We build dispensing machines for small electronics assemblers and sell them through dealers, who install, teach and repair them.
We need a desktop glue dispensing robot with a camera, for phone frames, cover glasses and similar parts.

1. Volume: 300 a year.
2. The needle must reach every point of a 400 × 400 mm work surface, with 100 mm of vertical travel. Parts with their fixtures stand up to 80 mm high.
3. Carry 8 kg of work and fixtures, and 5 kg at the head.
4. Move at 600 mm/s horizontally and 200 mm/s vertically. Repeat a position within ±0.05 mm.
5. Dispense one-part adhesive from 30 ml Luer-lock syringes through standard tips to ISO 80369-7, at up to 20 mm³/s. The bead must not change as the syringe empties.
6. The camera finds marks on the work. Images go by network cable to the customer's PC.
7. Stay within 700 mm wide, 900 mm deep and 750 mm high, including everything that moves. Two people lift it onto the bench: 55 kg at most.
8. Take our dealers' fixtures, which use M5 holes at 40 mm pitch.
9. Connect to 220 V single-phase mains, shop air in 6 mm tube, and our hand pendant with its 15-way D-sub plug.
10. Provide an emergency stop at the front, within reach at every machine position. It must cut drive power, hold the head up and vent the syringe. Releasing it must start nothing.
11. A dealer must be able to clean all parts that touch glue with hand tools, at the machine. The needle must return within 0.3 mm.

Our shop has milling, turning, sheet metal, welding, assembly and electrical test. Regular suppliers cover castings, mouldings, extrusions, grinding, heat treatment, plating, painting and circuit boards.

The designer's answer:

**What has to move, and how hard**

At 600 mm/s I want a slide to start or stop within 30 mm: 0.6² / (2 × 0.03) = 6 m/s². The work surface alone weighs 400 × 400 × 10 mm × 2.7 g/cm³ = 4.3 kg. With its saddle I estimate 5 kg, so 13 kg with the work. That needs 13 × 6 = 78 N. The cross slide carries about 5 kg of carriage, 3 kg of head and 5 kg of tools: 13 × 6 = 78 N.

**Moving the table or the bridge**

A bridge that travels over a fixed table would need less depth. But it would move about 12 kg of bridge as well as the 13 kg on it: 25 × 6 = 150 N, nearly twice as much, with a drive or a stiff link needed at both feet. I fix the bridge at the rear and move the table fore and aft. The table then sweeps 804 mm from front to back, which the 900 mm limit allows. It also needs no cable.

The needle's stroke is centred on the table both ways, with 2 mm of overrun beyond 400 mm before the buffers.

**Belts across, a screw for height**

A ball screw of 20 mm lead would have to turn at 1,800 rpm for 600 mm/s, where a stepper has lost much of its torque. A 20-tooth pulley of 3 mm pitch moves 60 mm a turn, so 600 rpm is enough. The 2 N m closed-loop motor still gives about 1.2 N m there: 1.2 / 0.00955 = 125 N against 78 N. One count of its 4,000-count encoder is 0.015 mm.

Each belt is drawn to 100 N a strand. Near the motor the short run can lose almost the whole drive force, so 78 N leaves it taut if guide drag stays under 22 N, which is to be measured. Full motor force there would not, so the controller is set to 6 m/s² at most. The two strands put 200 N on the idler axle. At the root of its 6 mm journal that is 1,400 N mm / 21.2 mm³ = 66 MPa, and twice that with a stalled motor. Even tripled for the sharp corner, 396 MPa, it stays under the 650 MPa yield of quenched and tempered 42CrMo4.

The vertical axis uses a 12 mm ball screw of 10 mm lead at 1,200 rpm. With 0.5 N m and some loss it gives about 260 N. Head and tools need 8 × (9.81 + 6) = 126 N. A ball screw runs back under load, so the motor has a spring-applied brake.

A motor above the screw would be the simplest drive. But the bearing's locknut ends at 618.5 mm; a 21 mm shaft and a 111 mm motor bring that to 750.5 mm before any cover. I hang the motor behind the screw and join them with a one-to-one belt. The top is then at 650 mm.

**A frame that brings its own seats and screw holes**

A welded frame would need stress relief and a large machining set-up. At 300 a year, eleven aluminium 6063 extrusion profiles carry the guide seats, slots and screw ports along their length. Guide seats are extruded 0.5 mm over size and then milled.

The beam is a closed box 100 mm high with a 33 mm deep channel in front for guides and belt. Counting only its upper and lower walls, I = 2 × 3.5 × 120 × 48.25² = 1.96 million mm⁴. With 13 × 9.81 = 128 N in the middle of 560 mm it bends by about 0.003 mm. Two 15 mm guides, 58 mm apart, carry each horizontal slide; one lies against a milled shoulder. The vertical slide runs on two 12 mm guides.

Most plates and brackets are 6061, laser-cut where a flat outline is enough and milled where faces must locate something. Tray, deck and rear panel are 1.5 mm powder-coated steel sheet.

**Metering the glue**

Timed air pressure is the simpler way to dispense. Its dose changes with the air volume above the glue and with viscosity, which fails the constant bead. I use air only to feed a 4 mm auger. Its groove holds 1.1 × 0.5 × π × 3.46 = 6 mm³ a turn, so 300 rpm sweeps 30 mm³/s. Viscous glue clings to the still liner too and moves at about half that rate, 15 mm³/s, short of the 20 asked.

Auger and liner are hardened 420 stainless steel, ground to 0.04 mm clearance on diameter. They sit in a stainless cartridge. To clean it, the dealer loosens the syringe's thumb screw, turns the syringe off its elbow, undoes the feed nut and one lock screw, and draws the cartridge down. A key pin turns it to the right angle on return.

**Keeping tools in place**

Each joint from the head plate to the valve's block and to the camera's bracket has two dowels. One enters a hole and the other a slot 1 mm longer than wide, so spacing errors do not bind. The camera sits 74 mm beside the needle, above a coaxial light.

**Stopping safely**

The stop's two contacts drop a safety relay. It cuts 48 V to the three motor drives and 24 V to the auger drive, lets the brake close and vents the syringe. A separate button resets the relay, and work resumes only on start.

Two polyurethane buffers meet a loaded slide at each horizontal end: ½ × 13 × 0.6² = 2.3 J.

**Leads and bought parts**

Nine leads climb inside the right column, and seven of them pass through a chain of 45 mm radius, 7.5 times the thickest lead. Clamps hold them at both chain ends. Guides, motors, ball screw, belts, drives, controller, power supplies, camera and light are bought. The mains inlet, pendant socket, network sockets and air inlet are on the rear panel.

**Assembly and service**

The tray gets its electrics first and is joined to the side members, then the base plate goes on. Table drive and beam are built on the bench with their belts. Columns, beam, vertical unit, chain and head follow. Leads are plugged from above through windows in the base plate before the deck panels close it. The ball nut is tightened with the head at the top and the lower bearing plate with it at the bottom, so both settle on the screw's line.

**Check against the brief**

Five things are open and hold up the release: the guard with the controls on its front, the camera's reach, the auger's flow, the needle's return and the pendant's pin assignment.

1. Volume: extrusion, laser cutting and milling suit 300 a year.
2. Reach: met at nominal sizes, 400 × 400 × 100 mm. The raised needle stands 102 mm above the table, clear of 80 mm work. When the head meets its lower buffer, the tip is 0.2 mm above the bare table, near enough to lay a bead from its 0.5 mm bore; with the valve 1.8 mm higher it would stop 2 mm short. A tip that is 0.3 mm too short presses the buffer in by as much. With polyurethane taken at 40 MPa that needs 40 × 79 / 15 × 0.3 = 63 N of the drive's 260 N. A longer tip can touch the table before the buffer is met, so the lower limit is taught anew with each tip.
3. Payload: the drives have the force, 78 N of 125 N for table and cross slide and 126 N of 260 N for the head. The guides under off-centre loads and the brake's hold are to be tested.
4. Speed: met by calculation. Repeatability: to be tested.
5. Syringes and tips: met; the clamp takes the 26 mm barrel, the needle nut hubs of up to 6.73 mm. Flow: missed, 15 of 20 mm³/s; the auger needs a larger groove or a faster gearmotor. Flow and constant bead are then to be tested with real adhesives.
6. Camera: met only in part. Needle and camera share 326 mm of width; marks in the leftmost 74 mm of the table cannot be brought under the camera. Question to the buyer: can fixtures keep marks out of that strip? More cross travel would take 74 of the 77 mm of width left, which the guard needs. Images: the camera's lead ends at a rear network socket; the PC's port must supply PoE.
7. Size: met without the guard, about 623 mm wide with moving leads, 804 mm deep and 650 mm high. Mass: 48 kg without the guard by estimate, to be weighed.
8. Fixture holes: met, ten by ten.
9. Connections: met in fit, with a C14 inlet, a 6 mm push-in fitting and a 15-way D-sub socket. The buyer must still give the pendant's pin assignment.
10. Stop function: met by the circuit, to be tested. Reach: met without the guard. The stop sits 240 mm to the right of the middle, where the table's edge passes 25 mm beside its head; nearer the middle, the table would cover it in its last 36 mm forward. The guard will close off the console, so the stop must then move to the outside of the guard's front, with the start, pause and reset buttons.
11. Cleaning: met. Needle return: not met in every case, and to be tested once the seat is changed. At nominal sizes, play in the cartridge's seat lets the tip move ±0.11 mm, 0.22 mm in all; the seat's tolerances and variation between plastic tips add to that. A bore reamed to H7 can be 0.018 mm wider: 0.22 × 0.058 / 0.04 = 0.32 mm, over the limit, so the seat needs less play or more length before release.

One more trade-off and one hazard remain. Changing the X belt means taking off the vertical unit and carriage. The model has no guard around the moving head, which can crush a hand. A clear guard must enclose all travel and drop the safety relay when opened. Its door, switch and fixing are still to be worked out, and so is its way round the table, which sweeps 144 mm out behind the rear panel and its plugs. In 3 mm polycarbonate a box of 640 × 820 × 500 mm weighs 2 m² × 3.6 kg/m² = 7 kg before its frame, which uses up the 7 kg left, so it must be fitted after the machine is lifted onto the bench.

design.py (build123d, millimetres) builds the pieces and their assembly, and ends with product, the parts list, where each made piece names the folder of its shop programs. Part 1 of 5:

FILE: design.py
"""Desktop vision dispensing robot with a screw valve: 400 x 400 x 100 mm of travel."""
import math

from build123d import *


UP, DOWN, FRONT, BACK, LEFT, RIGHT = (0, 0, 1), (0, 0, -1), (0, -1, 0), (0, 1, 0), (-1, 0, 0), (1, 0, 0)
CUT = Mode.SUBTRACT


def pm(half, about=0):
    return about - half, about + half


def grid(us, vs):
    return [(u, v) for u in us for v in vs]


def row(count, pitch, about=0):
    return [about + pitch * (k - (count - 1) / 2) for k in range(count)]


def shifted(points, du=0, dv=0):
    return [(u + du, v + dv) for u, v in points]


def polar(radius, angles):
    return [(radius * math.cos(math.radians(a)), radius * math.sin(math.radians(a))) for a in angles]


# ---------------------------------------------------------------- sizes
# ISO metric threads, clearance holes and counterbores
PITCH = {2: 0.4, 3: 0.5, 4: 0.7, 5: 0.8, 6: 1, 8: 1.25}
CLEAR = {2: 2.4, 3: 3.4, 4: 4.5, 5: 5.5, 6: 6.6, 8: 9}
COUNTERBORE, M4_SUNK = {3: 6, 4: 8, 5: 10, 6: 11}, 4.4
SHEET, SKIM = 1.5, 0.5  # guide seats and square ends are extruded or sawn a skim over size, and milled
KEY, KEY_SUNK, KEY_ROOM = 2, 1.2, 1  # DIN 6885 key 2 x 2: depth in the shaft and in the hub
DOWEL_FLOAT = 1  # the second dowel of each pair enters a slot that is this much longer than wide

# Travel, and where the axes stand
XY_TRAVEL, Z_TRAVEL, OVERRUN = 400, 100, 2
HEAD_X, TABLE_Y = -67, 254
HEAD_LIFT = 9  # the lower buffer stops the needle 0.2 short of the table
VALVE_X = -28  # the X carriage stands behind the needle, so the needle's stroke is centred on the table
TABLE_BACK = 23  # the table sits this far behind its saddle, so its stroke is centred on the needle

# Base
FOOT_H, FOOT_D = 20, 36
BASE_W, BASE_L = 560, 585
SIDE_W, SIDE_H, SIDE_WALL = 30, 110, 3
DECK_Z = FOOT_H + SIDE_H
INNER_X = BASE_W / 2 - SIDE_W
T_SLOTS, T_MOUTH, T_LIP, T_WIDE, T_DEEP = (22, 97), 6.4, 2.5, 12, 9
SIDE_LINES = (33, 37, 41, 78, 82, 86)
SIDE_PORT_U, SIDE_MID, SIDE_PORT_GAP = 20, 58, 38
SIDE_PORTS = pm(SIDE_PORT_GAP / 2, SIDE_MID)
LEDGE_W, LEDGE_T, LEDGE_U = 18, 8, 40
LEDGE_X = BASE_W / 2 - LEDGE_U
STRIP_L = 440
PLATE_T, PLATE_HALF, PLATE_WINDOW = 10, INNER_X - 0.5, 37
SERVICE_X, SERVICE_Y, SERVICE_SIZE = 154, pm(135, BASE_L / 2), (148, 225)
PLATE_SCREW_Y = row(5, 125, BASE_L / 2)
TRAY_SCREW_Y, FOOT_Y = row(4, 120, BASE_L / 2), pm(247.5, BASE_L / 2)
TRAY_HALF, TRAY_LIP_HALF, TRAY_LIP, TRAY_NOTCH = INNER_X - 1, 230, 14, 6
DECK_W, DECK_TUCK = 189, 6
DECK_X, DECK_SCREWS = PLATE_HALF - DECK_W / 2, grid(pm(65), [BASE_L - 15])

# Console
CONSOLE_TOP, CONSOLE_FOOT, CONSOLE_WALL, SLOPE = 132, 25, 3, 31
BROW_Y, NOSE_Y, APRON_Y = -20, -66, -46
NOSE_TOP, NOSE_FOOT, APRON_TOP = CONSOLE_TOP - (BROW_Y - NOSE_Y) * math.tan(math.radians(SLOPE)), 80, 70
CONSOLE_PORTS = [(-16, 126.5), (-60.5, 94), (-40.5, 30.5)]
CHEEK_T = 10
CONSOLE_HALF = BASE_W / 2 - CHEEK_T
CORNER_T, CORNER_H, CORNER_TAPS = 10, 76, pm(29)
BUTTON_X, STOP_X, BUTTON_HOLE = (65, 115, 165), 240, 22.25  # IEC 60947-5-1 22 mm holes
STOP_HEAD_D = 30  # the table passes beside the mushroom, never over it
ROCKER_X, ROCKER_Z, ROCKER_HOLE = 165, 46, (28.6, 22)  # KCD4 panel cut-out

# Bridge
COLUMN_T, COLUMN_W, COLUMN_H, COLUMN_WALL = 30, 120, 450, 6
COLUMN_Y = BASE_L - COLUMN_W / 2
COLUMN_BOLTS, COLUMN_DOWELS, COLUMN_RIBS = row(3, 40), pm(55), row(3, 33)
COLUMN_SEAT, NUT_BAR_T = 5.5, 6
CAP_T, CAP_SCREWS = 2, grid(pm(9), pm(55))
CABLE_HOLE, CABLE_Y, CABLE_TOP = 22, 16.5, 380
BEAM_H, BEAM_WALL, BEAM_BACK, BEAM_PORT = 100, 3.5, 5, 43.5
BRIDGE_TOP = FOOT_H + COLUMN_H
BEAM_Z = BRIDGE_TOP - BEAM_H / 2
X_COVER_H, X_COVER_T, X_COVER_SCREW = 78, 8, (302, 15)
HATCH_X, HATCH_SIZE, HATCH_SCREWS = 238, (84, 92), grid(pm(30), pm(41.5))
HARNESS_X, OUTLET_SIZE, OUTLET_DEEP = 255, (24, 38), 12
BEAM_DOWELS, JAW_ACCESS_X = grid(pm(BEAM_PORT), [-10.5]), 95

# The belt axis that X and Y share: x along the travel toward the motor, z up from the motor's face
BED_END, BED_FLOOR, RAIL_SEAT, RAIL_Y, BED_DEPTH = BASE_W / 2, 4, 7, 29, 33
RAIL_PAD, SHOULDER_H = (RAIL_Y - 9.5, RAIL_Y + 8.5), 1.5
MGN15 = dict(w=15, h=10, pitch=40, holes=14, block=(42, 32), under=4, top=16, screws=(20, 25), tapped=4)  # MGN15C guide
MGN12 = dict(w=12, h=8, pitch=25, holes=11, block=(35, 27), under=3, top=13, screws=(15, 20), tapped=3.5)  # MGN12C guide
RAIL_SUNK = 4.5
BLOCK_TOP = RAIL_SEAT + MGN15["top"]
MOTOR_X, IDLER_X = 249, -243
NEMA_SQUARE, NEMA_PILOT, NEMA_HOLES, NEMA_FLANGE = 57, 38.1, grid(pm(23.57), pm(23.57)), 4  # NEMA 23
MOTOR_L, Z_MOTOR_L, MOTOR_SOCKET_Z, SHAFT_D, SHAFT_L = 86, 111, -45, 8, 21
TEETH, BELT_PITCH, PULLEY_R, PULLEY_FLANGE_R, PULLEY_CHEEK = 20, 3, 9.17, 12, 1.25  # HTD 3M
BELT_W, Z_BELT_W, BELT_BACK, PULLEY_Z = 15, 9, 1.25, 3.5
PULLEY_L = BELT_W + 1 + 2 * PULLEY_CHEEK
ROTOR_KEY, SCREW_KEY_L = (13, 14), 10  # middle and length
IDLER_PLATE, IDLER_PLATE_T, IDLER_HOLE, IDLER_SCREWS = ((-32, 40), pm(31)), 6, 38, grid((-10, 30), pm(24))
IDLER_TAKE_UP, TENSION_BLOCK_T = (-6.5, 3), 8  # the idler comes in to take the belt, and a screw draws it out to 100 N a strand
IDLER_RING, IDLER_SPACER, IDLER_BORE, AXLE_D = (6, 13, 5), 4, 11.5, 10  # 686 bearings
IDLER_BEARINGS = pm((IDLER_RING[2] + IDLER_SPACER) / 2, (PULLEY_L - IDLER_RING[2]) / 2)  # the belt runs midway between them
RING_PRESS, RING_SLIP, AXLE_PRESS = 0.006, 0.008, 0.032  # N7 seats for rings that turn, g6 under those that stand; H7/s6
IDLER_SEAT, IDLER_JOURNAL = IDLER_RING[1] - RING_PRESS, IDLER_RING[0] - RING_SLIP
AXLE_SHOULDER, AXLE_CLAMP, AXLE_TAP = PULLEY_Z + IDLER_BEARINGS[0], PULLEY_Z + IDLER_BEARINGS[1] + IDLER_RING[2], 7
AXLE_PROFILE = [(AXLE_D / 2 - 0.3, -IDLER_PLATE_T), *grid([(AXLE_D + AXLE_PRESS) / 2], (0.8 - IDLER_PLATE_T, 0)), (6, 0), (6, PULLEY_Z - 1), (4, PULLEY_Z - 1),
                (4, AXLE_SHOULDER), *grid([IDLER_JOURNAL / 2], (AXLE_SHOULDER, AXLE_CLAMP - 0.5)), (2.7, AXLE_CLAMP - 0.2)]
CARRIAGE_L, CARRIAGE_T, BLOCK_X, BLOCK_SUNK = 126, 8, 42, 3.3
BLOCK_PLACES = grid(pm(BLOCK_X), pm(RAIL_Y))
BLOCK_SCREWS = [p for x, y in BLOCK_PLACES for p in grid(pm(MGN15["screws"][0] / 2, x), pm(MGN15["screws"][1] / 2, y))]
JAW_L, JAW_W, JAW_H, JAW_TAPS = 45, 10, 18, pm(18)
GRIP_L, GRIP_W, GRIP_TOP, GRIP_HEEL, GRIP_SCREWS, BELT_SQUEEZE = 24, 9, 7.5, 3, grid(pm(6.5), [0.5]), 0.15
JAW_TEETH, JAW_GAP = row(15, BELT_PITCH), (0.85, 1.15, -2)  # radius, depth and end of the gaps, tight on HTD 3M teeth
JAW_Y, JAW_WINDOW = PULLEY_R - JAW_W / 2, (pm(GRIP_L / 2 + 0.5), (-6, 23))
BUFFER_D, BUFFER_L, BUFFER_Z = 10, 15, BLOCK_TOP + CARRIAGE_T / 2
BUFFER_PAIR = grid(pm(6), [BUFFER_Z])  # two buffers side by side at each end of the travel
HOME_Y, HOME_Z, HOME_LEAD, LEAD_HOLE = -19, 28, (275, -33), 5.5
HOME_W, HOME_T, HOME_BACK, HOME_EARS, FLAG_POCKET = 13.4, 6, 14, grid(pm(4), [-10]), (7.5, 9)  # the flag runs on through the fork while the buffer gives, up to 7
HOME_SCREWS = [(HOME_Y + u, HOME_Z + v) for u, v in HOME_EARS]
FLAG_T, FLAG_W, FLAG_BLADE, FLAG_FOOT, FLAG_HOLES = 1, 6, 15, 21.5, (10.5, 17.5)
FLAG_SCREWS = [(HOME_Y - u, HOME_Z - BLOCK_TOP) for u in FLAG_HOLES]

# Y unit and table
Y_MID, Y_UNIT_W, Y_WALL_H, Y_COVER_TOP, Y_END_T = BASE_L - BED_END, 120, 15, 34.5, 6
Y_REAR_T = 8  # the rear plate carries the buffers
Y_BED_PORTS, Y_COVER_PORTS = grid(pm(50), [10]), grid(pm(56), [30.5])
Y_BED_SCREWS, Y_BED_DOWELS, BED_SEAT_W = grid((-235, -150, 20, 192), pm(42)), grid(pm(158), [42]), Y_UNIT_W + 1
Y_STOP_L, Y_STOP_W, Y_STOP_TAPS = 20, 30, grid([-12], pm(9))
SADDLE_W, SADDLE_DROP, SADDLE_WING, SADDLE_WEB = 150, 7, 5, (46, 51.5)
RISER_L, RISER_W, RISER_H, RISER_LOW, RISER_HIGH, RISER_DOWEL = 200, 13, 24, pm(BLOCK_X, -TABLE_BACK), pm(80), -50  # from the table's middle
RISER_Y = (SADDLE_W - RISER_W) / 2
TABLE_W, TABLE_T, TABLE_HOLES = 400, 10, row(10, 40)
TABLE_SCREWS, TABLE_DOWELS, RISER_SCREWS = grid(RISER_HIGH, pm(RISER_Y)), grid([RISER_DOWEL], pm(RISER_Y)), shifted(grid(RISER_LOW, pm(RISER_Y)), TABLE_BACK)

# Z unit: y from its back, z from the floor
EAR_L, EAR_REACH, EAR_SCREWS, EAR_DOWELS = 64, 23, grid(pm(17), pm(48.5)), grid([0], pm(48.5))
Z_W, Z_DEEP, Z_WALL, Z_BOTTOM, Z_TOP, Z_END_T = 100, 48, 6, 310, 640, 10
Z_PORTS = grid(pm(43), (-30, -7))
Z_RAIL_X, Z_RAIL_SEAT, Z_RAIL_MID, Z_CHANNEL, Z_LIP = 31.5, -36.5, 460, 24, 4
Z_COVER_FRONT, Z_COVER_WALL, Z_COVER_SCREW = -65, 2.5, pm(15)
BOX_DEEP, BOX_BOTTOM, BOX_SIDE, BOX_BACK = 74, 492, 3.5, 5
BOX_PORTS, BOX_RIBS = grid(pm(43), (7, 67)), row(4, 14, 37)
SCREW_Y, SCREW_D, SCREW_END_D, LEAD, Z_MOTOR_Y = -27, 12, 6, 10, 39
TOP_SEAT, FOOT_SEAT = 22, 16  # 708 and 688 bearings
FOOT_JOURNAL, FOOT_FLOAT = 8 + RING_PRESS, 0.5  # the 688 is pressed on the ball screw, and floats in its H7 seat
SUPPORT_Z, SUPPORT_H, SUPPORT_BOLTS, RETAINER_T, RETAINER_SCREWS = 588, 22, grid(pm(9), [11]), 2, grid(pm(17), pm(14))
Z_MOTOR_Z, Z_MOTOR_PLATE_T, Z_MOTOR_BOLTS, Z_PULLEY_Z = 614, 8, grid(pm(17), [4]), 623.5
RING_PROUD, Z_TAKE_UP = 0.1, (-7, 1)  # the retainer bears on the outer rings; the motor slides in to take its belt, and out to tension it
Z_STOP_X, Z_HOME_X, Z_HOME_Y, Z_LEAD_Z, GROMMET_HOLE = 17, 16, -16, 584, 20
Z_HOME_SCREWS, Z_FLAG_SCREWS = [(Z_HOME_X + u, Z_HOME_Y - v) for u, v in HOME_EARS], [(Z_HOME_X - u, Z_HOME_Y) for u in FLAG_HOLES]
Z_SADDLE_W, Z_SADDLE_L, Z_SADDLE_T, Z_BLOCK_SUNK = 105, 158, 6, 3
Z_SADDLE_Y = Z_RAIL_SEAT - MGN12["top"]
Z_SADDLE_Z = Z_BOTTOM + BUFFER_L + OVERRUN + HEAD_LIFT + Z_SADDLE_L / 2
Z_BLOCK_PLACES = grid(pm(Z_RAIL_X), (-55, 49))
Z_BLOCK_SCREWS = [p for x, z in Z_BLOCK_PLACES for p in grid(pm(MGN12["screws"][1] / 2, x), pm(MGN12["screws"][0] / 2, z))]
NUT_D, NUT_L, NUT_FLANGE, NUT_CIRCLE = 24, 30, 10, 32  # SFU1210 nut, DIN 69051 form B flange
NUT_HOLES, NUT_FLOAT = polar(NUT_CIRCLE / 2, (45, 135, 225, 315)), 0.5  # the nut finds its place on the screw before it is tightened
NUT_Z = SUPPORT_Z - BUFFER_L - OVERRUN - (Z_TRAVEL - HEAD_LIFT) - NUT_L
NUT_BLOCK_BOLTS = grid(pm(11), (17, 26))
BAR_W, BAR_DEEP, BAR_L, BAR_Z, BAR_HOLES = 10, 12.5, 130, 434, row(4, 34)
BAR_X = (Z_SADDLE_W - BAR_W) / 2
BAR_SCREWS, BAR_DOWELS = grid(pm(BAR_X), BAR_HOLES[1:3]), grid(pm(BAR_X), BAR_HOLES[::3])

# Cable chain
CHAIN_H, CHAIN_W, CHAIN_ROOM, CHAIN_PITCH, CHAIN_WALL, CHAIN_TONGUE = 17, 40, 33, 20, 2.5, 18
LOWER_LINKS, BEND_LINKS, UPPER_LINKS, STILL_LINKS = 21, 7, 5, 13  # the still ones never leave the beam
LINKS, LINK_TURN, LINK_FOLD = LOWER_LINKS + BEND_LINKS + UPPER_LINKS, 180 / BEND_LINKS, (-2, 29)
LINK_OUTER, LINK_BAR, LINK_PIN, LINK_PEG, LINK_PEG_R, LINK_PLAY = 2, 11, 5, 2.4, 5.5, 0.1
CHAIN_R = CHAIN_PITCH / 2 / math.sin(math.radians(LINK_TURN / 2))
CHAIN_Y, CHAIN_BEND_X, CHAIN_LOWER, CHAIN_UPPER = 548, -198, LOWER_LINKS * CHAIN_PITCH, UPPER_LINKS * CHAIN_PITCH
CHAIN_HOLES = grid([12], pm(5))
# Diameter and place across the chain of each lead
LANES = {"z motor": (6, 13), "brake": (3, 8), "z home": (2.5, 4.5), "light": (3, 0.5), "camera": (5, -4.5), "air": (4, -9.5), "auger": (4, -14)}
BRACKET_T, BRACKET_W, BRACKET_LEG, BRACKET_SHELF, BRACKET_HOLES = 3, 26, 30, 42, grid(pm(7), [-20])
BRACKET_X = CHAIN_BEND_X + CHAIN_UPPER + CHAIN_TONGUE - HEAD_X
BRACKET_Z = BRIDGE_TOP + 2 * CHAIN_R

# Head
HEAD_W, HEAD_T, HEAD_BOTTOM, HEAD_TOP, HEAD_SUNK = 110, 10, 305, 499, 3.4
HEAD_Y = Z_SADDLE_Y - Z_SADDLE_T - BAR_DEEP
HEAD_SPARES = grid([0], (382, 402))
TOOL_T, TOOL_Z = 6, 275
TOOL_OUTLINE = [(-2, 97), (-44, 57), (-44, 2), (-41, 2), (-28, 27, 5), (5, 27, 5), (14, 0), (67, 0), (67, 29), (60, 37, 6), (60, 97)]
TOOL_SCREWS, TOOL_SPARES, TOOL_EDGE_TAPS = grid((8, 48), (45, 87)), grid([14.5], (15, 25, 35)) + [(29, 5), (58, 5)], (10, 22)
PRONG_TAPS = grid([-40], (14, 22))
# Each joint from the head plate to the needle and to the camera has two 3 x 8 dowels
PIN_L, TOOL_DOWELS, MOUNT_DOWELS, BLOCK_DOWELS, CAMERA_DOWELS = 8, grid([28], (45, 87)), [(-12, 87.5), (12, 76.5)], grid(pm(11), [21]), grid([-8], (-50, -10))
PIN_SEAT = PIN_L / 2 + 0.5
CLIP_W, CLIP_T, CLIP_TAB, LEAD_CLIP, Z_CLIP_AT, HEAD_CLIP_Z = 10, 1, 4.5, 8, (-22, 600), 471  # P-clips
VALVE_OUT, VALVE_Z, CAMERA_X, CAMERA_Z = 40, 229.2, 46, 351
MOUNT_W, MOUNT_LEG, MOUNT_H, MOUNT_BOLTS, MOUNT_SCREWS = 30, 8, 91, grid(pm(8), [82]), grid(pm(11), [7])
CAMERA_W, CAMERA_L, CAMERA_TAPS = 29, 42, [(-10, 6), (10, 6), (0, 24)]
C_MOUNT = 25.4  # C-mount, 1 inch x 32
CAMERA_FOOT_T, CAMERA_ROW = 7, grid([-21.5], row(5, 10, -38))
CAMERA_BOLTS, CAMERA_SPARES = CAMERA_ROW[2::2], grid([8], (-58, -48))
LIGHT_SIZE, LIGHT_Z, LIGHT_TAPS, LIGHT_LEAD, LIGHT_BRACKET_T = (42, 60, 40), 229, grid((-16, 12), [29]), (0, 35), 4

# Screw valve: z from the underside of its block
VALVE_BLOCK, VALVE_D, VALVE_TOP, VALVE_CAP_H, PLUG_L, BOOT_L = (36, 28, 26), 27, 107, 16, 30, 20
SPIGOT_Z, SPANNER_Z, GEAR_FACE, GEARMOTOR_L, GEAR_HOLES = 20.5, 34, 49, 60, polar(7.5, (90, 210, 330))
INLET_Z, LOCK, BLOCK_STEP = 6, (-7.5, 15), (12.5, 4)
CAP_FLUTES, CAP_FLUTE_D, CAP_FLUTE_L = polar(15.5, range(0, 360, 60)), 6, 11
CARTRIDGE_D, CARTRIDGE_TOP, CARTRIDGE_FLANGE, CHAMBER_Z, GLAND_Z, BORE_END = 14, 24, (17, 1.2), 15, 13.5, -3
KEY_PIN_Z, KEYWAY_FLOOR, KEYWAY = 4, 5.8, [(1.55, 2, 1.5), (1.55, 20), (4.55, 29)]  # a flared keyway turns the cartridge to its lock screw and feed port
AUGER_BORE, AUGER_PLAY, AUGER_TIP, AUGER_TOP, TANG = 4, 0.04, -2.5, 35, (2, 7)
TANG_SLOPE, TANG_POINT, SLOT_FLARE = math.tan(math.radians(30)), 1.4, 2  # the pointed tang turns itself into the flared slot
AUGER_LEAD, AUGER_TURNS, AUGER_GROOVE = 2, 6, (1.1, 0.5)
COUPLING_D, COUPLING_Z, COUPLING_L, COUPLING_SET = 9, 28.5, 15.5, 12
LUER_D, LUER_L, LUER_TAPER, LUER_ROOT = 4.4, 7.5, 0.06, -6  # ISO 80369-7 Luer cone
LUER = ((LUER_D / 2, LUER_ROOT), ((LUER_D - LUER_TAPER * LUER_L) / 2, LUER_ROOT - LUER_L))
NEEDLE_TIP, NEEDLE_SEAT, NEEDLE_HOLE = -35, -8, 6.9  # passes ISO 80369-7 hubs of 6.73 and catches their lugs
BODY_THREAD, SOCKET_THREAD, NOSE_THREAD, PLUG_THREAD = (24, 1), (8, 1), (9, 0.75), (10, 0.75)
NUT_THREAD_L, PLUG_THREAD_L = 5.3, 6.5
BODY_BORES, GEAR_WEB, VALVE_CAP_ROOM = (20, 10, 23), 4, (20, 10)  # coupling room, gearhead pilot, motor room
CAP_SPIGOT_R, CAP_GROOVE, CAP_SET_Z = BODY_BORES[2] / 2 - 0.04, (11, (-3.2, -0.8)), -2  # the wired cap slips in without turning, and two set screws keep it
COUPLING_BORE, TANG_PLAY, OUTLET_D, NOTCH, GLAND_CAP_FLATS, GLAND_CAP_BORE = (4, 7.5), 0.1, 1.5, 3.2, 10, 4.4
LINER_D, LINER_PRESS, LINER_PILOT, PORT_D = 6, 0.02, (5.8, 0.6), 2  # the hardened liner alone guides the auger
AUGER_R, AUGER_START = (AUGER_BORE - AUGER_PLAY) / 2, AUGER_TIP - AUGER_GROOVE[0] - 0.2
# Turned outlines as (radius, z)
BODY_PROFILE = [(11.4, SPIGOT_Z), *grid([BODY_THREAD[0] / 2], (SPIGOT_Z + 0.6, VALVE_BLOCK[2])), *grid([VALVE_BLOCK[1] / 2], (VALVE_BLOCK[2], 28)), *grid([VALVE_D / 2], (28, VALVE_TOP))]
VALVE_CAP_PROFILE = [(11, -7), *grid([CAP_SPIGOT_R], (-6.5, 0)), *grid([VALVE_D / 2], (0, VALVE_CAP_H - 1)), (VALVE_D / 2 - 1, VALVE_CAP_H)]
NEEDLE_NUT_PROFILE = [(4, -12), (5.5, -9.5), (5.5, -1.2)]
AUGER_PROFILE = [(AUGER_R, AUGER_TIP), (AUGER_R, CHAMBER_Z + 1), (4, CHAMBER_Z + 1), (4, CHAMBER_Z + 3.4), (AUGER_R, CHAMBER_Z + 3.4), (AUGER_R, AUGER_TOP - 0.3),
                 (AUGER_R - 0.3, AUGER_TOP)]
CARTRIDGE_PROFILE = [*LUER[::-1], (NOSE_THREAD[0] / 2 - 0.5, LUER[0][1]), (NOSE_THREAD[0] / 2, -5.5), (NOSE_THREAD[0] / 2, 0), *grid([CARTRIDGE_FLANGE[0] / 2], (0, CARTRIDGE_FLANGE[1])),
                     *grid([CARTRIDGE_D / 2 - 0.02], (CARTRIDGE_FLANGE[1], CARTRIDGE_TOP - 0.5)), (CARTRIDGE_D / 2 - 0.5, CARTRIDGE_TOP)]
GLAND_CAP_PROFILE = [(4.5, -5.5), (PLUG_THREAD[0] / 2, -5), (PLUG_THREAD[0] / 2, 0), (5.75, 0), (5.75, 3)]
SYRINGE_X, SYRINGE_D, SYRINGE_BORE, SYRINGE_TOP = -52, 26, 23, 118.5
CLAMP_Z, CLAMP_T, CLAMP_W, CLAMP_SCREW_X, CLAMP_SLIT = 93, 10, 34, 17.5, 2.2
FEED_D, FEED_L, FEED_END = 4, 35, -5
FEED_THREAD, FERRULE_SEAT, FERRULE_L, FEED_NUT_L = (8, 1), 6.5, 3, 11  # flat-bottom port
LUER_LOCK, LUER_COLLAR = (7.8, 2.5), (13.5, 19)

# Electrics on the tray and the rear panel
TRAY_Z = FOOT_H + SHEET
MAIN_SUPPLY_AT, MAIN_SUPPLY, MAIN_SUPPLY_TAPS = (-150, 395), (115, 215, 30), grid(pm(25), pm(75))
LOGIC_SUPPLY_AT, LOGIC_SUPPLY, LOGIC_SUPPLY_TAPS = (-160, 170), (97, 99, 30), grid([0], pm(27.5))
DRIVE_AT, DRIVE = grid((-45, 45, 135), [410]), (75.5, 118, 34)
CONTROLLER_AT, CONTROLLER = (150, 235), (110, 170, 30)
RELAY_AT, RELAY = (-55, 90), (45, 90, 45)
VALVE_DRIVE_AT, LIGHT_DRIVER_AT, SMALL_UNIT = (75, 90), (160, 90), (55, 86, 25)
SOLENOID_AT, SOLENOID = (203, 440), (22, 76, 30)
EAR, LUG_T, LOCK_WASHER_T = 5, 0.8, 0.8
CORD_D, CORD_X, CORD_Y, CORD_CLIP_X, CORD_CLIP_Y = 6, -226, (22, 33), (-85, 90), row(3, 150, 250)  # sheathed mains cords, clipped along the left and the front
EARTH_BAR_AT, EARTH_BAR, EARTH_WAYS = (-88, 220), (10, 100, 10), row(7, 10)
EARTH_AT, PANEL_EARTH_Z, CONSOLE_EARTH_AT, FRAME_EARTH_AT, DECK_EARTH_Y = (-150, 545), 25, (10, -14), (-175, 562), 500
BOARD_AT, BOARD, BOARD_HOLES, STANDOFF = (5, 235), (100, 130, 1.6), grid(pm(45), row(3, 60)), 8
PANEL_Z, SOCKET_T, FAN_T = 74, 5, 15
INLET_X, FAN_X, PENDANT_X, NETWORK_X, AIR_IN_X, REGULATOR_X = -190, -100, 72, (110, 135), 165, 205
AIR_IN_Z, GAUGE_Z, GAUGE_L, UNION_L, FILTER_L = -20, 16, 20, 16, 30
FAN_SCREWS, INLET_EARS, PENDANT_EARS, NETWORK_EARS = grid(pm(25), pm(25)), grid([0], pm(20)), grid(pm(16.65), [0]), grid([0], pm(13.75))
# IEC 60807-3 D-sub 15, mounted from behind: cut-out and shell as (wide, high, corner), the shell's length and the slope of their flanks
DSUB_HOLE, DSUB_SHELL, DSUB_L, DSUB_SLOPE = (28.8, 11.4, 3.35), (24.7, 7.9, 2.5), 6, 10
DSUB_PINS = grid(row(8, 2.74), [1.42]) + grid(row(7, 2.74), [-1.42])
POST_FLATS, POST_H, POST_STUD, POST_TAP = 4.75, 4.8, 6, (2.8, 4)  # jack posts hold the socket and take the plug's 4-40 UNC lock screws

# ---------------------------------------------------------------- frames
Y_BED = Location(Plane((0, Y_MID, DECK_Z - SHEET - SKIM), x_dir=BACK, z_dir=UP))
BEAM_WEB_Y = BASE_L - COLUMN_W + BED_DEPTH
X_BED = Location(Plane((0, BEAM_WEB_Y, BEAM_Z), x_dir=LEFT, z_dir=FRONT))
Y_AT, X_AT = TABLE_Y - TABLE_BACK - Y_MID, HEAD_X + VALVE_X  # from the middle of each stroke
Y_SLIDE, X_SLIDE = Y_BED * Pos(Y_AT, 0, BLOCK_TOP), X_BED * Pos(-X_AT, 0, BLOCK_TOP)
TABLE = Y_SLIDE * Pos(TABLE_BACK, 0, SADDLE_WING - SADDLE_DROP + RISER_H)
Z_BACK_Y = BEAM_WEB_Y - BLOCK_TOP - EAR_REACH
Z_UNIT = Pos(HEAD_X, Z_BACK_Y, 0)
SPINDLE, Z_MOTOR = Z_UNIT * Pos(0, SCREW_Y, 0), Z_UNIT * Pos(0, Z_MOTOR_Y, Z_MOTOR_Z) * Rot(0, 0, 180)
SUPPORT, NUT = SPINDLE * Pos(0, 0, SUPPORT_Z), SPINDLE * Pos(0, 0, NUT_Z)
Z_SADDLE, TOOL = Z_UNIT * Pos(0, Z_SADDLE_Y, Z_SADDLE_Z), Z_UNIT * Pos(0, HEAD_Y - HEAD_T, TOOL_Z)
TOOLS_Y = HEAD_Y - HEAD_T - TOOL_T - VALVE_OUT
VALVE, CAMERA, LIGHT = (Z_UNIT * Pos(x, TOOLS_Y, z) for x, z in ((VALVE_X, VALVE_Z), (CAMERA_X, CAMERA_Z), (CAMERA_X, LIGHT_Z)))
SYRINGE = VALVE * Pos(SYRINGE_X, 0, 0)
CHAIN, BRACKET = Pos(CHAIN_BEND_X, CHAIN_Y, BRIDGE_TOP), Z_UNIT * Pos(BRACKET_X, BOX_DEEP, BRACKET_Z)
BRACKET_TAPS = [(x - CHAIN_TONGUE, CHAIN_Y - Z_BACK_Y - BOX_DEEP + y) for x, y in CHAIN_HOLES]
DESK = Pos(0, (BROW_Y + NOSE_Y) / 2, (CONSOLE_TOP + NOSE_TOP) / 2) * Rot(SLOPE, 0, 0)
UNIT_SCREWS = [(x, y + v) for (x, y), size in [*((at, DRIVE) for at in DRIVE_AT), (CONTROLLER_AT, CONTROLLER), (RELAY_AT, RELAY), (VALVE_DRIVE_AT, SMALL_UNIT),
                                               (LIGHT_DRIVER_AT, SMALL_UNIT), (SOLENOID_AT, SOLENOID), (EARTH_BAR_AT, EARTH_BAR)] for v in pm(size[1] / 2 - EAR)]
CORD_CLIPS = [Pos(*at, TRAY_Z) * Rot(0, 0, turn) * Pos(-CLIP_TAB - CLIP_T - CORD_D / 2, 0, 0)
              for lane, turn in ((grid([CORD_X], CORD_CLIP_Y), 180), (grid(CORD_CLIP_X, CORD_Y[:1]), 90), (grid(CORD_CLIP_X, CORD_Y[1:]), -90)) for at in lane]
CLINCH_NUTS = UNIT_SCREWS + [tuple(clip.position)[:2] for clip in CORD_CLIPS]
SOCKET_SCREWS, JACK_POSTS = [p for x in NETWORK_X for p in shifted(NETWORK_EARS, x)], shifted(PENDANT_EARS, PENDANT_X)


# ---------------------------------------------------------------- features
def spots(way, level, points, frame=Location()):
    """Places on the face that looks along way; points are its two other coordinates, in the order x, y, z."""
    k = [abs(c) for c in way].index(1)
    return [frame * Location(Plane((*p[:k], level, *p[k:]), z_dir=way)) for p in points]


def contour(points, mode=Mode.ADD):
    """A closed outline in the sketch; a third number rounds that corner."""
    face = Face(Wire.make_polygon([p[:2] for p in points]))
    for u, v, radius in (p for p in points if len(p) == 3):
        face = face.fillet_2d(radius, [face.vertices().sort_by_distance((u, v, 0))[0]])
    add(face, mode=mode)


def both_sides(points):
    return points + [(-p[0], *p[1:]) for p in reversed(points)]


def relief(thread, z=0):
    """Radius and ends of the groove where a thread runs out under a shoulder at z."""
    return thread[0] / 2 - 0.8 * thread[1], (z - 2 * thread[1], z)


def turned(profile, thread=None):
    contour([(0, profile[0][1]), *profile, (0, profile[-1][1])])
    if thread:
        radius, ends = relief(thread)
        rect((radius, thread[0]), ends, mode=CUT)


def rect(us, vs, radius=0, mode=Mode.ADD):
    with Locations((sum(us) / 2, sum(vs) / 2)):
        size = abs(us[1] - us[0]), abs(vs[1] - vs[0])
        RectangleRounded(*size, radius, mode=mode) if radius else Rectangle(*size, mode=mode)


def discs(points, d, mode=Mode.ADD):
    with Locations(*points):
        Circle(d / 2, mode=mode)


def d_outline(wide, high, corner, about=0, mode=Mode.ADD):
    """A D-sub outline in the sketch, measured across its rounded corners."""
    top = wide / 2 - corner + corner * math.tan(math.radians(45 + DSUB_SLOPE / 2))
    foot = top - high * math.tan(math.radians(DSUB_SLOPE))
    contour([(about + u, v, corner) for u, v in both_sides([(foot, -high / 2), (top, high / 2)])], mode)


def block(xs, ys, zs, mode=Mode.ADD):
    with Locations((sum(xs) / 2, sum(ys) / 2, sum(zs) / 2)):
        Box(*(abs(b - a) for a, b in (xs, ys, zs)), mode=mode)


def boss(places, d, height):
    with Locations(*places):
        Cylinder(d / 2, height, align=(Align.CENTER, Align.CENTER, Align.MIN))


def drill(places, d, depth):
    with Locations(*places):
        Cylinder(d / 2, depth, align=(Align.CENTER, Align.CENTER, Align.MAX), mode=CUT)


def lead_in(places, d, size):
    with Locations(*places):
        Cone(d / 2, d / 2 + size, size, align=(Align.CENTER, Align.CENTER, Align.MAX), mode=CUT)


def seat(places, d, depth, lead=0.3):
    """A reamed or bored hole with its lead-in."""
    drill(places, d, depth)
    lead_in(places, d, lead)


def hole_and_slot(places, d, depth, lead=0.3):
    """Seats for a pair of dowels: a reamed hole, and a slot of that width which points at it and takes up the scatter of their distance."""
    first, second = places
    seat([first], d, depth, lead)
    mouth = Plane(second.position, x_dir=second.position - first.position, z_dir=second.z_axis.direction)
    with BuildSketch(mouth) as slot:
        SlotCenterToCenter(DOWEL_FLOAT, d)
    extrude(slot.sketch, amount=-depth, mode=CUT)
    lead_in([mouth.location * Pos(u, 0, 0) for u in pm(DOWEL_FLOAT / 2)], d, lead)
    with BuildSketch(Plane(mouth.origin, x_dir=mouth.y_dir, z_dir=mouth.x_dir)) as flanks:
        contour(both_sides([(d / 2, -lead), (d / 2 + lead, 0)]))
    extrude(flanks.sketch, amount=DOWEL_FLOAT / 2, both=True, mode=CUT)


def tap(places, m, depth):
    """A blind thread, drilled three pitches deeper."""
    drill(places, m, depth)
    drill(places, m - PITCH[m], depth + 3 * PITCH[m])


def counterbore(places, m, depth, sunk):
    drill(places, CLEAR[m], depth)
    drill(places, COUNTERBORE[m], sunk)


def countersink(places, m, depth):
    drill(places, CLEAR[m], depth)
    lead_in(places, CLEAR[m], (2.24 * m - CLEAR[m]) / 2)  # ISO 10642 head


def slots(points, ends, width, rotation=0, mode=CUT):
    """Slots in the sketch whose centres run between two distances from each point."""
    with Locations(*shifted(points, *polar(sum(ends) / 2, [rotation])[0])):
        SlotCenterToCenter(ends[1] - ends[0], width, rotation=rotation, mode=mode)


def keyseat(d, z, length):
    with BuildSketch(Plane.XZ.offset(KEY_SUNK - d / 2)) as pocket:
        with Locations((0, z)):
            SlotOverall(length, KEY, rotation=90)
    extrude(pocket.sketch, amount=-KEY, mode=CUT)


def on_axis(z, way=UP):
    return spots(way, z, [(0, 0)])


def rail_holes(guide, about=0):
    return row(guide["holes"], guide["pitch"], about)


# ---------------------------------------------------------------- base
def side_member(inward):
    """Origin at the front, on the foot of the outer face; inward is the sign of x toward the middle."""
    ledge_top = SIDE_H - SHEET - PLATE_T
    span = lambda a, b: (inward * a, inward * b)
    outer = LEFT if inward > 0 else RIGHT
    ports = grid([inward * SIDE_PORT_U], SIDE_PORTS)
    with BuildPart() as member:
        with BuildSketch(Plane.XZ):
            contour([(0, 0, 2), (inward * SIDE_W, 0), (inward * SIDE_W, SIDE_H), (0, SIDE_H, 4)])
            rect(span(SIDE_WALL, SIDE_W - SIDE_WALL), (SIDE_WALL, SIDE_H - 7), 1, CUT)
            for z in SIDE_PORTS:
                rect(span(0, SIDE_W), pm(SIDE_WALL / 2, z))
            discs(ports, 11)
            for z in T_SLOTS:
                rect(span(1, T_DEEP + SIDE_WALL), pm(T_WIDE / 2 + SIDE_WALL, z), 1)
                rect(span(T_LIP, T_DEEP), pm(T_WIDE / 2, z), 0.5, CUT)
                rect(span(0, T_LIP), pm(T_MOUTH / 2, z), mode=CUT)
            rect(span(13, 17), (SIDE_H - 3, SIDE_H), mode=CUT)
            for z in SIDE_LINES:
                contour([(0, z - 0.6), (inward * 0.5, z), (0, z + 0.6)], CUT)
            for z in (SHEET, ledge_top - LEDGE_T):
                rect(span(SIDE_W, SIDE_W + LEDGE_W), (z, z + LEDGE_T))
        extrude(amount=-BASE_L)
        tap(spots(FRONT, 0, ports) + spots(BACK, BASE_L, ports), 6, 14)
        drill(spots(UP, ledge_top, grid([inward * LEDGE_U], PLATE_SCREW_Y)), 6, LEDGE_T)
        drill(spots(DOWN, SHEET, grid([inward * LEDGE_U], TRAY_SCREW_Y)), 4, LEDGE_T)
        drill(spots(DOWN, SHEET, grid([inward * LEDGE_U], FOOT_Y)), 8, LEDGE_T)
        if inward < 0:
            drill(spots(outer, 0, [(COLUMN_Y + CABLE_Y, SIDE_MID)]), CABLE_HOLE, SIDE_W)
        hole_and_slot(spots(outer, 0, [(COLUMN_Y + y, SIDE_MID) for y in reversed(COLUMN_DOWELS)]), 5, SIDE_WALL)
    return member.part


def make_left_side():
    return side_member(1)


def make_right_side():
    return side_member(-1)


def make_slot_strip():
    with BuildPart() as strip:
        with BuildSketch(Plane.XZ):
            rect((0.5, T_LIP + 1), pm(T_MOUTH / 2))
            rect((T_LIP, T_LIP + 1), pm(T_MOUTH / 2 + 0.6))
            rect((1.5, T_LIP + 1), pm(T_MOUTH / 2 - 1), mode=CUT)
        extrude(amount=-STRIP_L)
    return strip.part


def make_nut_bar():
    with BuildPart() as bar:
        with BuildSketch(Plane.XZ):
            Rectangle(NUT_BAR_T, 10)
        extrude(amount=COLUMN_W / 2 - 5, both=True)
        drill(spots(RIGHT, NUT_BAR_T / 2, grid(COLUMN_BOLTS, [0])), 6, NUT_BAR_T)
    return bar.part


def under_bed(points):
    return [(-y, Y_MID + x) for x, y in points]


def make_base_plate():
    with BuildPart() as plate:
        with BuildSketch():
            rect(pm(PLATE_HALF), (0, BASE_L), 2)
            rect(pm(PLATE_WINDOW), (-20, Y_MID + IDLER_X + 48), 6, CUT)
            rect(pm(PLATE_WINDOW), (Y_MID + MOTOR_X - 44, BASE_L + 20), 6, CUT)
            with Locations(*grid(pm(SERVICE_X), SERVICE_Y)):  # the electrics and the Y idler's clamp screws are reached from above, under the deck panels
                RectangleRounded(*SERVICE_SIZE, 15, mode=CUT)
        extrude(amount=-PLATE_T)
        block(pm(BED_SEAT_W / 2), (0, BASE_L), (-SKIM, 0), CUT)  # milled seat of the Y bed
        drill(spots(UP, 0, [FRAME_EARTH_AT]), 4, PLATE_T)
        countersink(spots(UP, 0, grid(pm(LEDGE_X), PLATE_SCREW_Y)), 6, PLATE_T)
        drill(spots(UP, -SKIM, under_bed(Y_BED_SCREWS)), 4, PLATE_T)
        seat(spots(UP, -SKIM, under_bed(Y_BED_DOWELS)), 5, PLATE_T)
        for x in pm(DECK_X):
            drill(spots(UP, 0, shifted(DECK_SCREWS, x)), 3, PLATE_T)
    return plate.part


def make_deck_panel():
    with BuildPart() as panel:
        with BuildSketch():
            rect(pm(DECK_W / 2), (-DECK_TUCK, BASE_L), 1)
            discs(DECK_SCREWS, CLEAR[3], CUT)
            discs([(0, DECK_EARTH_Y)], 4, CUT)  # flush M4 clinch stud
        extrude(amount=SHEET)
    return panel.part


def make_tray():
    with BuildPart() as tray:
        with BuildSketch(Plane.YZ):
            contour([(0, TRAY_LIP), (0, 0, 2 * SHEET), (BASE_L, 0, 2 * SHEET), (BASE_L, TRAY_LIP), (BASE_L - SHEET, TRAY_LIP),
                     (BASE_L - SHEET, SHEET, SHEET), (SHEET, SHEET, SHEET), (SHEET, TRAY_LIP)])
        extrude(amount=TRAY_LIP_HALF, both=True)
        block(pm(TRAY_HALF), (TRAY_NOTCH, BASE_L - TRAY_NOTCH), (0, SHEET))
        with BuildSketch():
            discs(grid(pm(LEDGE_X), TRAY_SCREW_Y) + shifted(MAIN_SUPPLY_TAPS, *MAIN_SUPPLY_AT), CLEAR[4])
            discs(grid(pm(LEDGE_X), FOOT_Y), CLEAR[8])
            discs(shifted(LOGIC_SUPPLY_TAPS, *LOGIC_SUPPLY_AT), CLEAR[3])
            discs(CLINCH_NUTS, 5.4)  # M4 clinch nuts
            discs(shifted(BOARD_HOLES, *BOARD_AT), 4.2)  # M3 clinch standoffs
            discs([EARTH_AT], 4)  # M4 clinch stud
            with Locations(*grid(row(12, 10, -150), [65])):
                SlotOverall(60, 4, rotation=90)
        extrude(amount=SHEET, mode=CUT)
    return tray.part


def make_rear_panel():
    with BuildPart() as panel:
        with BuildSketch(Plane.XZ):
            rect(pm(BASE_W / 2), (FOOT_H - PANEL_Z, DECK_Z - PANEL_Z), 3)
            discs(shifted(grid(pm(BASE_W / 2 - SIDE_PORT_U), SIDE_PORTS), 0, FOOT_H - PANEL_Z), CLEAR[6], CUT)
            discs(JACK_POSTS + SOCKET_SCREWS + shifted(INLET_EARS, INLET_X), CLEAR[3], CUT)
            rect(pm(24, INLET_X), pm(14), 1, CUT)  # IEC 60320 C14 inlet with fuse drawer
            d_outline(*DSUB_HOLE, PENDANT_X, CUT)  # D-sub 15: the plug's shell passes through
            for x in NETWORK_X:
                rect(pm(7.5, x), pm(8.5), 1, CUT)  # RJ45
            discs([(EARTH_AT[0], PANEL_EARTH_Z)], 4, CUT)  # M4 clinch stud
            discs([(AIR_IN_X, AIR_IN_Z)], 14.2, CUT)
            discs([(REGULATOR_X, 0), (AIR_IN_X, GAUGE_Z)], 22.2, CUT)
            discs(shifted(FAN_SCREWS, FAN_X), CLEAR[4], CUT)
            for x, length in zip(row(7, 7, FAN_X), (34, 46, 52, 54, 52, 46, 34)):
                with Locations((x, 0)):
                    SlotOverall(length, 4, rotation=90, mode=CUT)
        extrude(amount=-SHEET)
    return panel.part


def console_outline(back):
    return [(back, CONSOLE_TOP), (BROW_Y, CONSOLE_TOP, 10), (NOSE_Y, NOSE_TOP, 8), (NOSE_Y, NOSE_FOOT, 10), (APRON_Y, APRON_TOP, 8), (APRON_Y, CONSOLE_FOOT, 4), (back, CONSOLE_FOOT)]


def make_console():
    with BuildPart() as console:
        with BuildSketch(Plane.YZ):
            contour(console_outline(10))
            offset(amount=-CONSOLE_WALL, mode=CUT)
            rect((0, 10), (0, CONSOLE_TOP), mode=CUT)
            rect((-DECK_TUCK - 1, 0), (DECK_Z - 5, DECK_Z), mode=CUT)  # lip over the deck panels
            discs(CONSOLE_PORTS, 7.5)
        extrude(amount=CONSOLE_HALF, both=True)
        tap(spots(LEFT, -CONSOLE_HALF, CONSOLE_PORTS) + spots(RIGHT, CONSOLE_HALF, CONSOLE_PORTS), 3, 9)
        drill([DESK * Pos(x, 0, 0) for x in (*BUTTON_X, STOP_X)], BUTTON_HOLE, CONSOLE_WALL)
        drill(spots(DOWN, CONSOLE_FOOT, [CONSOLE_EARTH_AT]), 4, CONSOLE_WALL)  # M4 clinch stud
        with BuildSketch(Plane.XZ.offset(-APRON_Y)):
            rect(pm(ROCKER_HOLE[0] / 2, ROCKER_X), pm(ROCKER_HOLE[1] / 2, ROCKER_Z), 1.6)
        extrude(amount=-CONSOLE_WALL, mode=CUT)
    return console.part


CHEEK_SCREWS = CONSOLE_PORTS + shifted(grid([-CORNER_T / 2], CORNER_TAPS), 0, FOOT_H + SIDE_MID)


def cheek(way):
    with BuildPart() as plate:
        with BuildSketch(Plane.YZ):
            contour(console_outline(10))
            offset(amount=0.8)
            rect((0, 12), (0, CONSOLE_TOP + 2), mode=CUT)
        extrude(amount=CHEEK_T * way[0])
        countersink(spots(way, CHEEK_T * way[0], CHEEK_SCREWS), 3, CHEEK_T)
    return plate.part


def make_left_cheek():
    return cheek(LEFT)


def make_right_cheek():
    return cheek(RIGHT)


def make_corner_block():
    half = SIDE_PORT_U - CHEEK_T
    with BuildPart() as corner:
        Box(2 * half, CORNER_T, CORNER_H)
        drill(spots(FRONT, -CORNER_T / 2, grid([0], pm(SIDE_PORT_GAP / 2))), CLEAR[6], CORNER_T)
        tap(spots(RIGHT, half, grid([0], CORNER_TAPS)), 3, 8)
    return corner.part


def make_foot():
    with BuildPart() as foot:
        with BuildSketch(Plane.XZ):
            contour([(0, 0), (FOOT_D / 2 - 3, 0, 2), (FOOT_D / 2, FOOT_H), (4, FOOT_H), (4, FOOT_H + 12), (0, FOOT_H + 12)])
        revolve(axis=Axis.Z)
    return foot.part

# ---------------------------------------------------------------- bridge
def column(outward):
    """Origin at the foot of the inner face; outward is the sign of x away from the beam."""
    outer, inner = (RIGHT, LEFT)[::outward]
    face, middle = outward * COLUMN_T, BEAM_Z - FOOT_H
    from_bed = lambda points: [(BEAM_WEB_Y - COLUMN_Y - z, middle - y) for y, z in points]
    with BuildPart() as post:
        with BuildSketch():
            rect((0, face), pm(COLUMN_W / 2), 1)
            for side in (-1, 1):
                for near, far in ((4, 29), (37, 50)):
                    rect((outward * COLUMN_WALL, face - outward * 5), (side * near, side * far), 1, CUT)
                rect((0, outward * 3), pm(1.5, side * 49), mode=CUT)
        extrude(amount=COLUMN_H)
        counterbore(spots(outer, face, grid(COLUMN_BOLTS, T_SLOTS)), 6, COLUMN_T, COLUMN_T - COLUMN_SEAT)
        countersink(spots(outer, face, grid(COLUMN_RIBS, pm(BEAM_PORT, middle))), 4, COLUMN_T)
        seat(spots(inner, 0, grid(COLUMN_DOWELS, [SIDE_MID])), 5, 9)
        hole_and_slot(spots(inner, 0, from_bed(BEAM_DOWELS)), 5, COLUMN_WALL)
        tap(spots(inner, 0, from_bed(BUFFER_PAIR)), 4, 8)
        if outward < 0:
            drill(spots(inner, 0, from_bed(HOME_SCREWS)), 3, COLUMN_WALL)
            drill(spots(inner, 0, from_bed([(HOME_Y, HOME_Z)])), *FLAG_POCKET)
        else:
            pull = from_bed([(0, -IDLER_PLATE_T / 2)])  # the X belt's tension screw, and the way to its head
            drill(spots(inner, 0, pull), CLEAR[3], COLUMN_WALL)
            drill(spots(outer, face, pull), COUNTERBORE[4], COLUMN_WALL)
            drill(spots(inner, 0, grid([CABLE_Y], (SIDE_MID, CABLE_TOP))), CABLE_HOLE, COLUMN_WALL)
        tap(spots(UP, COLUMN_H, shifted(CAP_SCREWS, face / 2)), 4, 10)
        drill(spots(FRONT, -COLUMN_W / 2, grid([outward * (X_COVER_SCREW[0] - BED_END)], pm(X_COVER_SCREW[1], middle))), 4, 10)
    return post.part


def make_left_column():
    return column(-1)


def make_right_column():
    return column(1)


def make_column_cap():
    with BuildPart() as cap:
        with BuildSketch():
            RectangleRounded(COLUMN_T, COLUMN_W, 1)
            discs(CAP_SCREWS, CLEAR[4], CUT)
        extrude(amount=CAP_T)
    return cap.part


def bed_section(half):
    """Floor, rail pads and the master rail's shoulder."""
    rect(pm(half), (0, BED_FLOOR))
    for side in (-1, 1):
        rect([side * y for y in RAIL_PAD], (0, RAIL_SEAT))
    rect((RAIL_PAD[0], RAIL_Y - MGN15["w"] / 2), (0, RAIL_SEAT + SHOULDER_H))


def bed_holes():
    drill(spots(UP, RAIL_SEAT, grid(rail_holes(MGN15), pm(RAIL_Y))), 3, RAIL_SEAT)
    drill(spots(DOWN, 0, shifted(NEMA_HOLES, MOTOR_X) + shifted(IDLER_SCREWS, IDLER_X)), 4, RAIL_SEAT)
    seat(spots(DOWN, 0, [(MOTOR_X, 0)]), NEMA_PILOT, BED_FLOOR, 0.5)
    drill(spots(DOWN, 0, [(IDLER_X, 0)]), IDLER_HOLE, BED_FLOOR)
    drill(spots(DOWN, 0, [HOME_LEAD]), LEAD_HOLE, RAIL_SEAT)


def make_beam():
    back = BED_DEPTH - COLUMN_W
    ports = grid(pm(BEAM_PORT), [BEAM_WEB_Y - COLUMN_Y + y for y in COLUMN_RIBS])
    chain = BEAM_WEB_Y - CHAIN_Y
    with BuildPart() as beam:
        with BuildSketch(Plane.YZ):
            rect(pm(BEAM_H / 2), (back, BED_DEPTH), 1)
            rect(pm(BEAM_H / 2 - BEAM_WALL), (back + BEAM_BACK, BED_DEPTH + 5), 1, CUT)
            bed_section(BEAM_H / 2)
            discs(ports, 8)
            discs(BEAM_DOWELS, 9)
        extrude(amount=BED_END, both=True)
        bed_holes()
        tap(spots(LEFT, -BED_END, ports) + spots(RIGHT, BED_END, ports), 4, 12)
        seat(spots(LEFT, -BED_END, BEAM_DOWELS) + spots(RIGHT, BED_END, BEAM_DOWELS), 5, 9)
        drill(spots(BACK, BEAM_H / 2, shifted(GRIP_SCREWS, JAW_ACCESS_X, BLOCK_TOP)), COUNTERBORE[4], BEAM_WALL)  # a key reaches the belt clamp from below
        with BuildSketch(Plane.XY.offset(back)):  # hatches for motor and idler
            for side in (-1, 1):
                rect((side * (HATCH_X - 36), side * (BED_END + 20)), pm(36), 6)
        extrude(amount=BEAM_BACK, mode=CUT)
        for x in pm(HATCH_X):
            drill(spots(DOWN, back, shifted(HATCH_SCREWS, x)), 3, BEAM_BACK)
        with BuildSketch(Plane.XZ.offset(BEAM_H / 2)):  # harness outlet
            rect(pm(OUTLET_SIZE[0] / 2, -HARNESS_X), pm(OUTLET_SIZE[1] / 2, chain), 4.5)
        extrude(amount=-OUTLET_DEEP, mode=CUT)
        drill(spots(FRONT, -BEAM_H / 2, [(-CHAIN_BEND_X - CHAIN_LOWER - x, chain + y) for x, y in CHAIN_HOLES]), 3, BEAM_WALL)
    return beam.part


def make_hatch():
    with BuildPart() as hatch:
        with BuildSketch():
            RectangleRounded(*HATCH_SIZE, 3)
            discs(HATCH_SCREWS, CLEAR[3], CUT)
            with Locations(*grid(row(6, 9), [0])):
                SlotOverall(50, 3, rotation=90, mode=CUT)
        extrude(amount=-CAP_T)
    return hatch.part


def make_beam_cover():
    half = X_COVER_H / 2
    with BuildPart() as cover:
        with BuildSketch(Plane.YZ):
            contour(both_sides([(half, 0), (half, 4, 2), (half - 9, X_COVER_T, 6)]))
            contour(both_sides([(half - 3, 0), (half - 3, 2.5), (half - 9.5, X_COVER_T - 2.5)]), CUT)
            for y in pm(X_COVER_SCREW[1]):
                rect(pm(3.5, y), (0, X_COVER_T - 1))
        extrude(amount=BED_END + COLUMN_T, both=True)
        drill(spots(UP, X_COVER_T, grid(*map(pm, X_COVER_SCREW))), CLEAR[4], X_COVER_T)
    return cover.part


def carriage_holes(top):
    with BuildSketch() as window:  # the belt clamp stands up into it
        rect(*JAW_WINDOW, 5.5)
    extrude(window.sketch, amount=CARRIAGE_T, mode=CUT)
    counterbore(spots(UP, top, BLOCK_SCREWS), 3, top, top - CARRIAGE_T + BLOCK_SUNK)
    counterbore(spots(UP, CARRIAGE_T, grid(JAW_TAPS, [JAW_Y])), 4, CARRIAGE_T, M4_SUNK)
    tap(spots(RIGHT, CARRIAGE_L / 2, FLAG_SCREWS), 3, 6)


def make_x_carriage():
    half, gap = BEAM_H / 2 - BEAM_WALL - 1, X_COVER_H / 2 + 1
    with BuildPart() as carriage:
        with BuildSketch():
            RectangleRounded(CARRIAGE_L, 2 * half, 2)
        extrude(amount=CARRIAGE_T)
        with BuildSketch(Plane.YZ.offset(VALVE_X)):  # ears that pass the cover's edges
            for side in (-1, 1):
                rect((side * gap, side * half), (CARRIAGE_T, EAR_REACH))
                rect((side * gap, side * 55), (CARRIAGE_T + 3, EAR_REACH))
        extrude(amount=EAR_L / 2, both=True)
        carriage_holes(EAR_REACH)
        drill(spots(UP, EAR_REACH, shifted(EAR_SCREWS, VALVE_X)), 5, 12)
        seat(spots(UP, EAR_REACH, shifted(EAR_DOWELS, VALVE_X)), 4, 12)
    return carriage.part


def eye_cheek():
    """The outer half of a link's side, about the origin: the eye, and the pocket that limits the fold."""
    with BuildSketch(Plane.XZ.offset(CHAIN_W / 2)) as side:
        rect((4.5 - CHAIN_PITCH, 0), pm(CHAIN_H / 2))
        Circle(CHAIN_H / 2)
        discs([(-CHAIN_PITCH, 0)], CHAIN_H + 1, CUT)
        Circle(LINK_PIN / 2 + LINK_PLAY, mode=CUT)
    extrude(side.sketch, amount=-LINK_OUTER)
    with BuildSketch(Plane.XZ.offset(CHAIN_W / 2 - LINK_OUTER)) as pocket:
        discs(polar(LINK_PEG_R, LINK_FOLD), LINK_PEG + LINK_PLAY)
        contour(polar(LINK_PEG_R - LINK_PEG / 2, LINK_FOLD) + polar(LINK_PEG_R + LINK_PEG / 2 + 0.4, LINK_FOLD[::-1]))
    extrude(pocket.sketch, amount=1, mode=CUT)


def pin_cheek(x):
    """The inner half of a link's side, with the pivot pin at x and the stop peg."""
    face = LINK_OUTER + LINK_PLAY - CHAIN_W / 2
    boss(spots(FRONT, -CHAIN_ROOM / 2, [(x, 0)]), CHAIN_H, -CHAIN_ROOM / 2 - face)
    block((x, x + LINK_BAR), (face, -CHAIN_ROOM / 2), pm(CHAIN_H / 2))
    boss(spots(FRONT, face, [(x, 0)]), LINK_PIN, LINK_OUTER)
    boss(spots(FRONT, face, [(x + LINK_PEG_R, 0)]), LINK_PEG - 0.4, 0.9)


def make_chain_link():
    root = LINK_BAR - CHAIN_PITCH
    with BuildPart() as link:
        eye_cheek()
        pin_cheek(-CHAIN_PITCH)
        block((root - 2, root), (-CHAIN_W / 2, -CHAIN_ROOM / 2), pm(CHAIN_H / 2))
        mirror(about=Plane.XZ)
        for z in pm(CHAIN_H / 2 - 1):
            block((-CHAIN_PITCH, root), pm(CHAIN_ROOM / 2), pm(1, z))
    return link.part


def make_chain_anchor():
    sole = -CHAIN_H / 2 - LINK_PLAY
    with BuildPart() as end:
        pin_cheek(0)
        mirror(about=Plane.XZ)
        block((0, CHAIN_TONGUE), pm(CHAIN_ROOM / 2), (sole, sole + CHAIN_WALL))
        drill(spots(DOWN, sole, CHAIN_HOLES), CLEAR[3], CHAIN_WALL)
    return end.part
